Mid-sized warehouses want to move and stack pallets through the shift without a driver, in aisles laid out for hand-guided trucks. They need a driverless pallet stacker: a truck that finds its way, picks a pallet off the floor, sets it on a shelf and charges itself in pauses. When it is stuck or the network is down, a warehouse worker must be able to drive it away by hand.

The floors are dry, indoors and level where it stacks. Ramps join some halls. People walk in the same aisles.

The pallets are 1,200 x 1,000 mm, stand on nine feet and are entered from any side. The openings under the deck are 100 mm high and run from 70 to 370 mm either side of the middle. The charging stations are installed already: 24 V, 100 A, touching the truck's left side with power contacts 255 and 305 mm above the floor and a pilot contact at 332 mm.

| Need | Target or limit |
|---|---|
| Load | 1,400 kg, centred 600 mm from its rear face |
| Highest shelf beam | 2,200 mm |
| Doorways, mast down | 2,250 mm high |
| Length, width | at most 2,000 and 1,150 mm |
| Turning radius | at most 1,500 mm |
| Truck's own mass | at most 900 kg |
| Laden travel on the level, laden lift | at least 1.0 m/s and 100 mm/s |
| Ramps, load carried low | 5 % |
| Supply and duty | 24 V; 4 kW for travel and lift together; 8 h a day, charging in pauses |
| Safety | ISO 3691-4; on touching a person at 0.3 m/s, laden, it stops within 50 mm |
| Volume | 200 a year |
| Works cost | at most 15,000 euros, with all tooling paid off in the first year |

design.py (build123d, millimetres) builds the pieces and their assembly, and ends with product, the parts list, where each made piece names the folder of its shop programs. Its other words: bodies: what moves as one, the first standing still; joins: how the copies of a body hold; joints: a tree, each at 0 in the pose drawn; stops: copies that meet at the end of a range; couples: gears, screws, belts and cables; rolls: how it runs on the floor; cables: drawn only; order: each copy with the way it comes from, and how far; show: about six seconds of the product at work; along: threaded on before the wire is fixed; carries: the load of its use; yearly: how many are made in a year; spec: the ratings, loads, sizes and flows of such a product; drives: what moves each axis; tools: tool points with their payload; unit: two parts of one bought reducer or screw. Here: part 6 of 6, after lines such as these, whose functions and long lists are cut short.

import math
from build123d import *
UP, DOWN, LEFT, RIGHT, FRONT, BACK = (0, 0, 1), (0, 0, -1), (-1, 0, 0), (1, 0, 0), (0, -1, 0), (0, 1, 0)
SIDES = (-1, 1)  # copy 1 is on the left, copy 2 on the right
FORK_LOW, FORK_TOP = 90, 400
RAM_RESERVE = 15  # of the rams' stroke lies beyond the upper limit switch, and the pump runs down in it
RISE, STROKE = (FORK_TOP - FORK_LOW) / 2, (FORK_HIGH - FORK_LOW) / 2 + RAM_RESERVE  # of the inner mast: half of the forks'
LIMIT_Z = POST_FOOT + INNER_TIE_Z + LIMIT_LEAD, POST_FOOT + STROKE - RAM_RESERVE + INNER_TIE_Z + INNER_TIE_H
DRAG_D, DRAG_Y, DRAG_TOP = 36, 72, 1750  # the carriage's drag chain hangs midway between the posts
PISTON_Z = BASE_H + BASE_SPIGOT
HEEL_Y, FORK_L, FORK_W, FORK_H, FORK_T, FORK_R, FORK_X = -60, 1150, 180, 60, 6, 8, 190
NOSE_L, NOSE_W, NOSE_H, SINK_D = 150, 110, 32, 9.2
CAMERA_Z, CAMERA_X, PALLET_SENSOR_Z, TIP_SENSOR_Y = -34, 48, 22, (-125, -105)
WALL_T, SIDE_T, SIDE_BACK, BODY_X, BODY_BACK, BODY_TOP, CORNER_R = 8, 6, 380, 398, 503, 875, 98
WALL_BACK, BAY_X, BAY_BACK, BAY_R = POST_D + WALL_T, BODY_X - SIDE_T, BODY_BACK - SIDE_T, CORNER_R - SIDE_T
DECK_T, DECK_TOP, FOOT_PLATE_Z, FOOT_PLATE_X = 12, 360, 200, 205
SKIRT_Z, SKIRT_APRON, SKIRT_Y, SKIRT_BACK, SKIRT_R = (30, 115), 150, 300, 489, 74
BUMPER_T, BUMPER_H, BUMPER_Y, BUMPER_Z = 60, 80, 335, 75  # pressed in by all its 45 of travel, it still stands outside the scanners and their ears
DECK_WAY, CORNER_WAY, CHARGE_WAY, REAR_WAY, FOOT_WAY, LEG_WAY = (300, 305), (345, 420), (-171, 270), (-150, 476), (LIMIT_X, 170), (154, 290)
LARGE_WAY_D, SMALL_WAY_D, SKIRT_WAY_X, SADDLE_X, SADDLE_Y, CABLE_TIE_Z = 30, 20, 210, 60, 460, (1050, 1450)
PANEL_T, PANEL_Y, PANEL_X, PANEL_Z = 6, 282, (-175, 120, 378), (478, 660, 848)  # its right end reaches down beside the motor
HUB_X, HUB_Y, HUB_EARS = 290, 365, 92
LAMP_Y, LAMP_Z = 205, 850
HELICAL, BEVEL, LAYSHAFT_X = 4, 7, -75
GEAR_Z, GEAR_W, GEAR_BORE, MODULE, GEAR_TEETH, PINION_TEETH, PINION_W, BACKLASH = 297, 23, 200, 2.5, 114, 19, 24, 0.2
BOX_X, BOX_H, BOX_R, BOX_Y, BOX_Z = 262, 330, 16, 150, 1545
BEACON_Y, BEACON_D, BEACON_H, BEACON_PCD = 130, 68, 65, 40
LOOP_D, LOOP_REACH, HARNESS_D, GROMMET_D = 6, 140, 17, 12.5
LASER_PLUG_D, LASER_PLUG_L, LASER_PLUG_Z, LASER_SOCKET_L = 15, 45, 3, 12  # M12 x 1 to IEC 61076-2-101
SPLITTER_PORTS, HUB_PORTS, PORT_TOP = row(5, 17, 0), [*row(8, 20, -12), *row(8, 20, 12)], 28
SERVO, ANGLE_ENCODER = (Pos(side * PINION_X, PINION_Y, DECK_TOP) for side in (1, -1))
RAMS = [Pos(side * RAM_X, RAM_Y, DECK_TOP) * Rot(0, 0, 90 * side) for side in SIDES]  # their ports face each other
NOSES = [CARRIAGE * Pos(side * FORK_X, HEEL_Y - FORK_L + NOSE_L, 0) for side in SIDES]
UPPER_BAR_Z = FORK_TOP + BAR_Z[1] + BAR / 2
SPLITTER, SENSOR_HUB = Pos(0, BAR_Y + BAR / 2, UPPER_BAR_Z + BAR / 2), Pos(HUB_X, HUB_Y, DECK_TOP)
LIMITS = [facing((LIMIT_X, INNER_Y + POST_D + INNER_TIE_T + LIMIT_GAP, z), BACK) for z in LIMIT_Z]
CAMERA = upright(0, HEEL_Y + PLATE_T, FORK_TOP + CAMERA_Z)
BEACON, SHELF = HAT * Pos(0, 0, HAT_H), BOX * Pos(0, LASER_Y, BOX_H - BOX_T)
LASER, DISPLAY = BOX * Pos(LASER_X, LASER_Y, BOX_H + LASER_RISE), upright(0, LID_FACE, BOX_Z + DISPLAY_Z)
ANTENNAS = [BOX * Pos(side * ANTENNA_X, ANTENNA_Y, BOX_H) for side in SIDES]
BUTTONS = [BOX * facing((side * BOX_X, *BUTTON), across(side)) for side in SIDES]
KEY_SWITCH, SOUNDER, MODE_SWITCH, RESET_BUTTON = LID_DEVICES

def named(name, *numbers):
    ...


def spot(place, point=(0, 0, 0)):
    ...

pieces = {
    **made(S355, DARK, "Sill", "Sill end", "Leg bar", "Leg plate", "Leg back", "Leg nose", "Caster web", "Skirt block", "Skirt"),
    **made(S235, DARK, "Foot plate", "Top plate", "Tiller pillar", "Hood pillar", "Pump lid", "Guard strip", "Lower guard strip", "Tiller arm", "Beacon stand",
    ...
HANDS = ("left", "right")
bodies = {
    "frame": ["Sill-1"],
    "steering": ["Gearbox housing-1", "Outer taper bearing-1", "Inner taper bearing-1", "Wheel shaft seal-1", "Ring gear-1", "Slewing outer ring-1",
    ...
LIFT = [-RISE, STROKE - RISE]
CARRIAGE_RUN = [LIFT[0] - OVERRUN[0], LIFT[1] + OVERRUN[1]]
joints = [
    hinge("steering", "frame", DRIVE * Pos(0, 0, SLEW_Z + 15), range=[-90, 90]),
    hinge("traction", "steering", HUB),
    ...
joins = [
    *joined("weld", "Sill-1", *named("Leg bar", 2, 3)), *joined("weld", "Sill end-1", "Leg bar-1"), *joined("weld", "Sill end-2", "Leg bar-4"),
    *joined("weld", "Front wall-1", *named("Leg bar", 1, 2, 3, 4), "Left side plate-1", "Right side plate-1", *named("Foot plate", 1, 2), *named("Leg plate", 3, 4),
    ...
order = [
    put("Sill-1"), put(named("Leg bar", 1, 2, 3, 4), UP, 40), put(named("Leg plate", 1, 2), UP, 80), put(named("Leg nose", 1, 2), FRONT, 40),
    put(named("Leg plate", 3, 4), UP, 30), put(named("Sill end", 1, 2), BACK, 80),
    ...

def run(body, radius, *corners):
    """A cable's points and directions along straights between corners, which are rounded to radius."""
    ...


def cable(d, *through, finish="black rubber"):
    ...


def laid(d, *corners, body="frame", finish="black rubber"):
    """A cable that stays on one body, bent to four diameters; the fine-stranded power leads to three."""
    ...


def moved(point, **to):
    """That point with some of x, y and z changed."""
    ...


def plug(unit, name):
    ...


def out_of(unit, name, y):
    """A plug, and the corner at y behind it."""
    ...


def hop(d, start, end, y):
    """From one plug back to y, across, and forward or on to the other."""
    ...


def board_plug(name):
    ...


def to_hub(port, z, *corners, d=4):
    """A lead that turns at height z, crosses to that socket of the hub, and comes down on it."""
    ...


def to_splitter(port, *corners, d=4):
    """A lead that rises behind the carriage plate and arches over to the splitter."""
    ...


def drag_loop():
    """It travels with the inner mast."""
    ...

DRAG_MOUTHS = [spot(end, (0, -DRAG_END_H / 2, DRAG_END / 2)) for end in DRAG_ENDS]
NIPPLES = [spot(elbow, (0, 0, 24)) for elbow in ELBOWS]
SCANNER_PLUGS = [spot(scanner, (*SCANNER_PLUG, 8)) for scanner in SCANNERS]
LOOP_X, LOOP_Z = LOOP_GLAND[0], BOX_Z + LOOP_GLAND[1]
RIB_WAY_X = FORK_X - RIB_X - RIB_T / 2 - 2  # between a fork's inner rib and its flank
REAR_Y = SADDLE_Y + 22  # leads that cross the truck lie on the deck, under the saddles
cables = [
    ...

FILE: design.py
    to_hub(11, 432, SCANNER_PLUGS[2], moved(SCANNER_PLUGS[2], z=240), (90, LEG_WAY[0] + 3, LEG_WAY[1]), (DECK_WAY[0] - 14, LEG_WAY[0] + 3, LEG_WAY[1]),
           (DECK_WAY[0] - 14, DECK_WAY[1] - 50, LEG_WAY[1] - 10), (DECK_WAY[0], DECK_WAY[1] + 6, LEG_WAY[1] - 10), d=5),
    to_hub(6, 420, spot(LIMITS[0], (0, 0, 29)), (*FOOT_WAY, LIMIT_Z[0]), (*FOOT_WAY, 260), (DECK_WAY[0] + 6, DECK_WAY[1] - 3, 260)),
    to_hub(7, 420, spot(LIMITS[1], (0, 4.5, 26.5)), moved(spot(LIMITS[1], (0, 0, 26.5)), z=1030), (385, 136, 950), (385, 152, 900), (385, 152, 640), (385, 300, 480)),
    to_hub(15, 440, (BAY_X - 4, LAMP_Y, LAMP_Z), (372, LAMP_Y, LAMP_Z), (385, LAMP_Y + 20, 700), (385, 320, 520), d=3),
    laid(3, (BAY_X - 4, LAMP_Y + 3, LAMP_Z), (372, LAMP_Y + 3, LAMP_Z), (345, 250, LAMP_Z - 2), (330, PANEL_Y, LAMP_Z), (-345, PANEL_Y, LAMP_Z),
         (-345, LAMP_Y, LAMP_Z), (4 - BAY_X, LAMP_Y, LAMP_Z)),
    to_hub(13, 420, (SKIRT_WAY_X, SKIRT_BACK + SIDE_T, BUMPER_Z), (SKIRT_WAY_X, 470, BUMPER_Z), (SKIRT_WAY_X, 470, 290), (CORNER_WAY[0] - 6, CORNER_WAY[1], 290)),
    to_hub(14, 420, SCANNER_PLUGS[1], moved(SCANNER_PLUGS[1], z=250), (CORNER_WAY[0] + 5, CORNER_WAY[1], 310), d=5),
    to_hub(9, 432, SCANNER_PLUGS[0], moved(SCANNER_PLUGS[0], z=270), (*REAR_WAY, 270), (*REAR_WAY, 395), (-100, REAR_Y + 4, DECK_TOP + 3),
           (HUB_X - 50, REAR_Y + 4, DECK_TOP + 3), d=5),
    to_hub(8, 420, spot(ANGLE_ENCODER, (0, 0, 74)), spot(ANGLE_ENCODER, (0, 0, 102)), (-125, 466, 460), (-115, REAR_Y - 4, DECK_TOP + 3),
           (HUB_X - 70, REAR_Y - 4, DECK_TOP + 3), d=5),
    to_hub(12, 480, *out_of("tilt", "bus", 377)),

    cable(LOOP_D, *run("frame", 20, plug("computer", "carriage"), moved(plug("computer", "carriage"), y=275), (LOOP_X, 275, LOOP_Z), (LOOP_X, 96, LOOP_Z),
                       (LOOP_REACH, 96, LOOP_Z), (LOOP_REACH, 82, DRAG_TOP - 5), (LOOP_X, 80, DRAG_TOP - 5), (40, 78, DRAG_TOP + 15),
                       moved(DRAG_MOUTHS[0], z=DRAG_TOP + 15), DRAG_MOUTHS[0]),
          *drag_loop(),
          *run("forks", 24, DRAG_MOUTHS[1], moved(DRAG_MOUTHS[1], z=UPPER_BAR_Z + 78), spot(SPLITTER, (*SPLITTER_PORTS[0], 58)),
               spot(SPLITTER, (*SPLITTER_PORTS[0], PORT_TOP)))),
    *[to_splitter(port, spot(nose, (0, TIP_SENSOR_Y[1] + 12, -18)), spot(nose, (0, -72, -18)), (x, HEEL_Y - FORK_L + NOSE_L, FORK_TOP - 22), (x, -16, FORK_TOP - 22),
                  (x, -16, FORK_TOP + 130), d=3)
      for port, nose, x in zip((1, 4), NOSES, (-RIB_WAY_X, RIB_WAY_X))],
    to_splitter(2, (0, -17.5, FORK_TOP + PALLET_SENSOR_Z + 8)),
    to_splitter(3, spot(CAMERA, (-30, 22, 36)), spot(CAMERA, (-30, 120, 36))),

    hop(5, plug("terminals", "converter"), plug("converter", "in"), 275),
    hop(5, plug("terminals", "safety"), plug("safety", "harness"), 270),
    hop(5, plug("terminals", "computer"), plug("computer", "harness"), 288),
    hop(5, plug("terminals", "board"), board_plug("harness"), 268),
    hop(4, plug("converter", "board"), board_plug("supply"), 232),
    hop(4, plug("converter", "safety"), plug("safety", "supply"), 298),
    hop(4, plug("converter", "computer"), plug("computer", "supply"), 256),
    hop(4, plug("computer", "board"), board_plug("bus"), 264),
    hop(4, plug("computer", "radio"), plug("radio", "data"), 264),
    hop(4, plug("computer", "display"), spot(DISPLAY, (0, 0, -32)), 310),
    hop(6, plug("terminals", "key"), spot(KEY_SWITCH, (0, 0, -36)), 282),
    hop(4, plug("safety", "mode"), spot(MODE_SWITCH, (0, 0, -36)), 395),
    hop(4, plug("safety", "reset"), spot(RESET_BUTTON, (0, 0, -36)), 395),
    hop(3, board_plug("sounder"), spot(SOUNDER, (0, 0, -36)), 300),
    laid(3, board_plug("beacon"), moved(board_plug("beacon"), y=BOX_Y + BEACON_Y), moved(spot(BEACON), z=BOX_Z + 280), spot(BEACON, (0, 0, -8))),
    laid(5, *out_of("computer", "laser", 360), moved(spot(LASER), z=BOX_Z + 260), spot(LASER, (0, 0, -LASER_PLUG_Z - LASER_PLUG_L))),
    *[laid(4, plug("safety", f"{hand} stop"), moved(plug("safety", f"{hand} stop"), y=285), spot(button, (0, 0, -62)), spot(button, (0, 0, -36)))
      for hand, button in zip(HANDS, BUTTONS)],
    *[laid(3, plug("radio", f"{hand} antenna"), moved(plug("radio", f"{hand} antenna"), y=246), moved(spot(antenna, (0, 0, -34)), y=246), spot(antenna, (0, 0, -34)),
           spot(antenna, (0, 0, -12)))
      for hand, antenna in zip(HANDS, ANTENNAS)],
]

LOAD_CENTRE = HEEL_Y - 600
product = {
    "name": "Driverless pallet stacker robot",
    "yearly": 200,
    "pieces": pieces,
    "bodies": bodies,
    "joins": joins,
    "joints": joints,
    "couples": [
        {"follows": "forks", "drive": "mast", "ratio": 1, "cable": True},
        {"follows": "steering pinion", "drive": "steering", "ratio": -GEAR_TEETH / PINION_TEETH, "between": ["Steering pinion-1", "Ring gear-1"]},
        {"follows": "sensor pinion", "drive": "steering", "ratio": -GEAR_TEETH / PINION_TEETH, "between": ["Sensor pinion-1", "Ring gear-1"]},
        {"follows": "layshaft", "drive": "traction", "ratio": BEVEL, "between": ["Layshaft-1", "Wheel shaft-1"], "unit": True},
        {"follows": "traction rotor", "drive": "layshaft", "ratio": -HELICAL, "between": ["Input pinion-1", "Layshaft-1"], "unit": True},
    ],
    "stops": [
        {"joint": "mast", "at": LIFT[0], "between": ["Piston-1", "Ram base-1"]},
        {"joint": "mast", "at": LIFT[1], "between": ["Piston-1", "Ram gland-1"]},
        {"joint": "forks", "at": CARRIAGE_RUN[0], "between": ["Mast roller-1", "End stop screw-1"]},
        {"joint": "forks", "at": CARRIAGE_RUN[1], "between": ["Mast roller-3", "End stop screw-3"]},
    ],
    "drives": [
        # Laden, the drive needs 40 N m on the level and 160 for the seconds of a 5 % ramp. Its full speed is for a free scanner field and the forks at travelling height
        {"joint": "traction", "by": ["Traction motor stator-1", "Traction motor rotor-1"], "rated": 120, "peak": 300, "speed": 640, "brake": True, "with": "steering"},
        {"joint": "steering", "by": ["Steering servo-1", "Steering servo shaft-1"], "rated": 200, "peak": 400, "speed": 60},
        # Less the seals' friction, two pistons of 40 mm give 35 kN at the motor's 2.5 kW and 39 kN at the relief valve's 160 bar; the rated load asks 33 kN.
        {"joint": "mast", "by": ["Ram barrel-1", "Piston-1"], "rated": 35000, "peak": 39000, "speed": 58, "brake": True},
    ],
    "tools": [{"on": f"Fork shell-{k}", "at": [side * FORK_X, LOAD_CENTRE, FORK_TOP], "payload_kg": 700} for k, side in enumerate(SIDES, 1)],
    "carries": [{"on": named("Fork shell", 1, 2), "newtons": 13730}],
    "rolls": {"along": list(FRONT), "driven_by": "traction",
              "wheels": [["traction", "Drive wheel-1"], *[[f"load roller {k}", f"Load roller-{k}"] for k in range(1, 5)],
                         *[[f"{hand} caster wheel", f"Caster wheel-{k}"] for k, hand in enumerate(HANDS, 1)]]},
    "cables": cables,
    "order": order,
    "show": [{"move": {"traction": 300}, "seconds": 1.2}, {"move": {"mast": LIFT[1] - RAM_RESERVE}, "seconds": 2}, {"move": {"mast": -100}, "seconds": 1.6},
             {"move": {"steering": 60}, "seconds": 0.6}, {"move": {"steering": 0}, "seconds": 0.6}, {"move": {"traction": 0, "mast": 0}, "seconds": 1}],
    "spec": {"grams": 800000, "size": [None, 1765, 2085], "volts": 24, "watts": 4000, "run_hours": 8,
             "flows": [{"of": "oil", "bar": 160, "bore": 5, "in": moved(nipple, z=nipple[2] - 3), "out": spot(ram, (0, 0, PISTON_Z + RISE / 2))}
                       for nipple, ram in zip(NIPPLES, RAMS)],
             "loads": [{"in": "Ram barrel-1", "bar": 160}]},
}
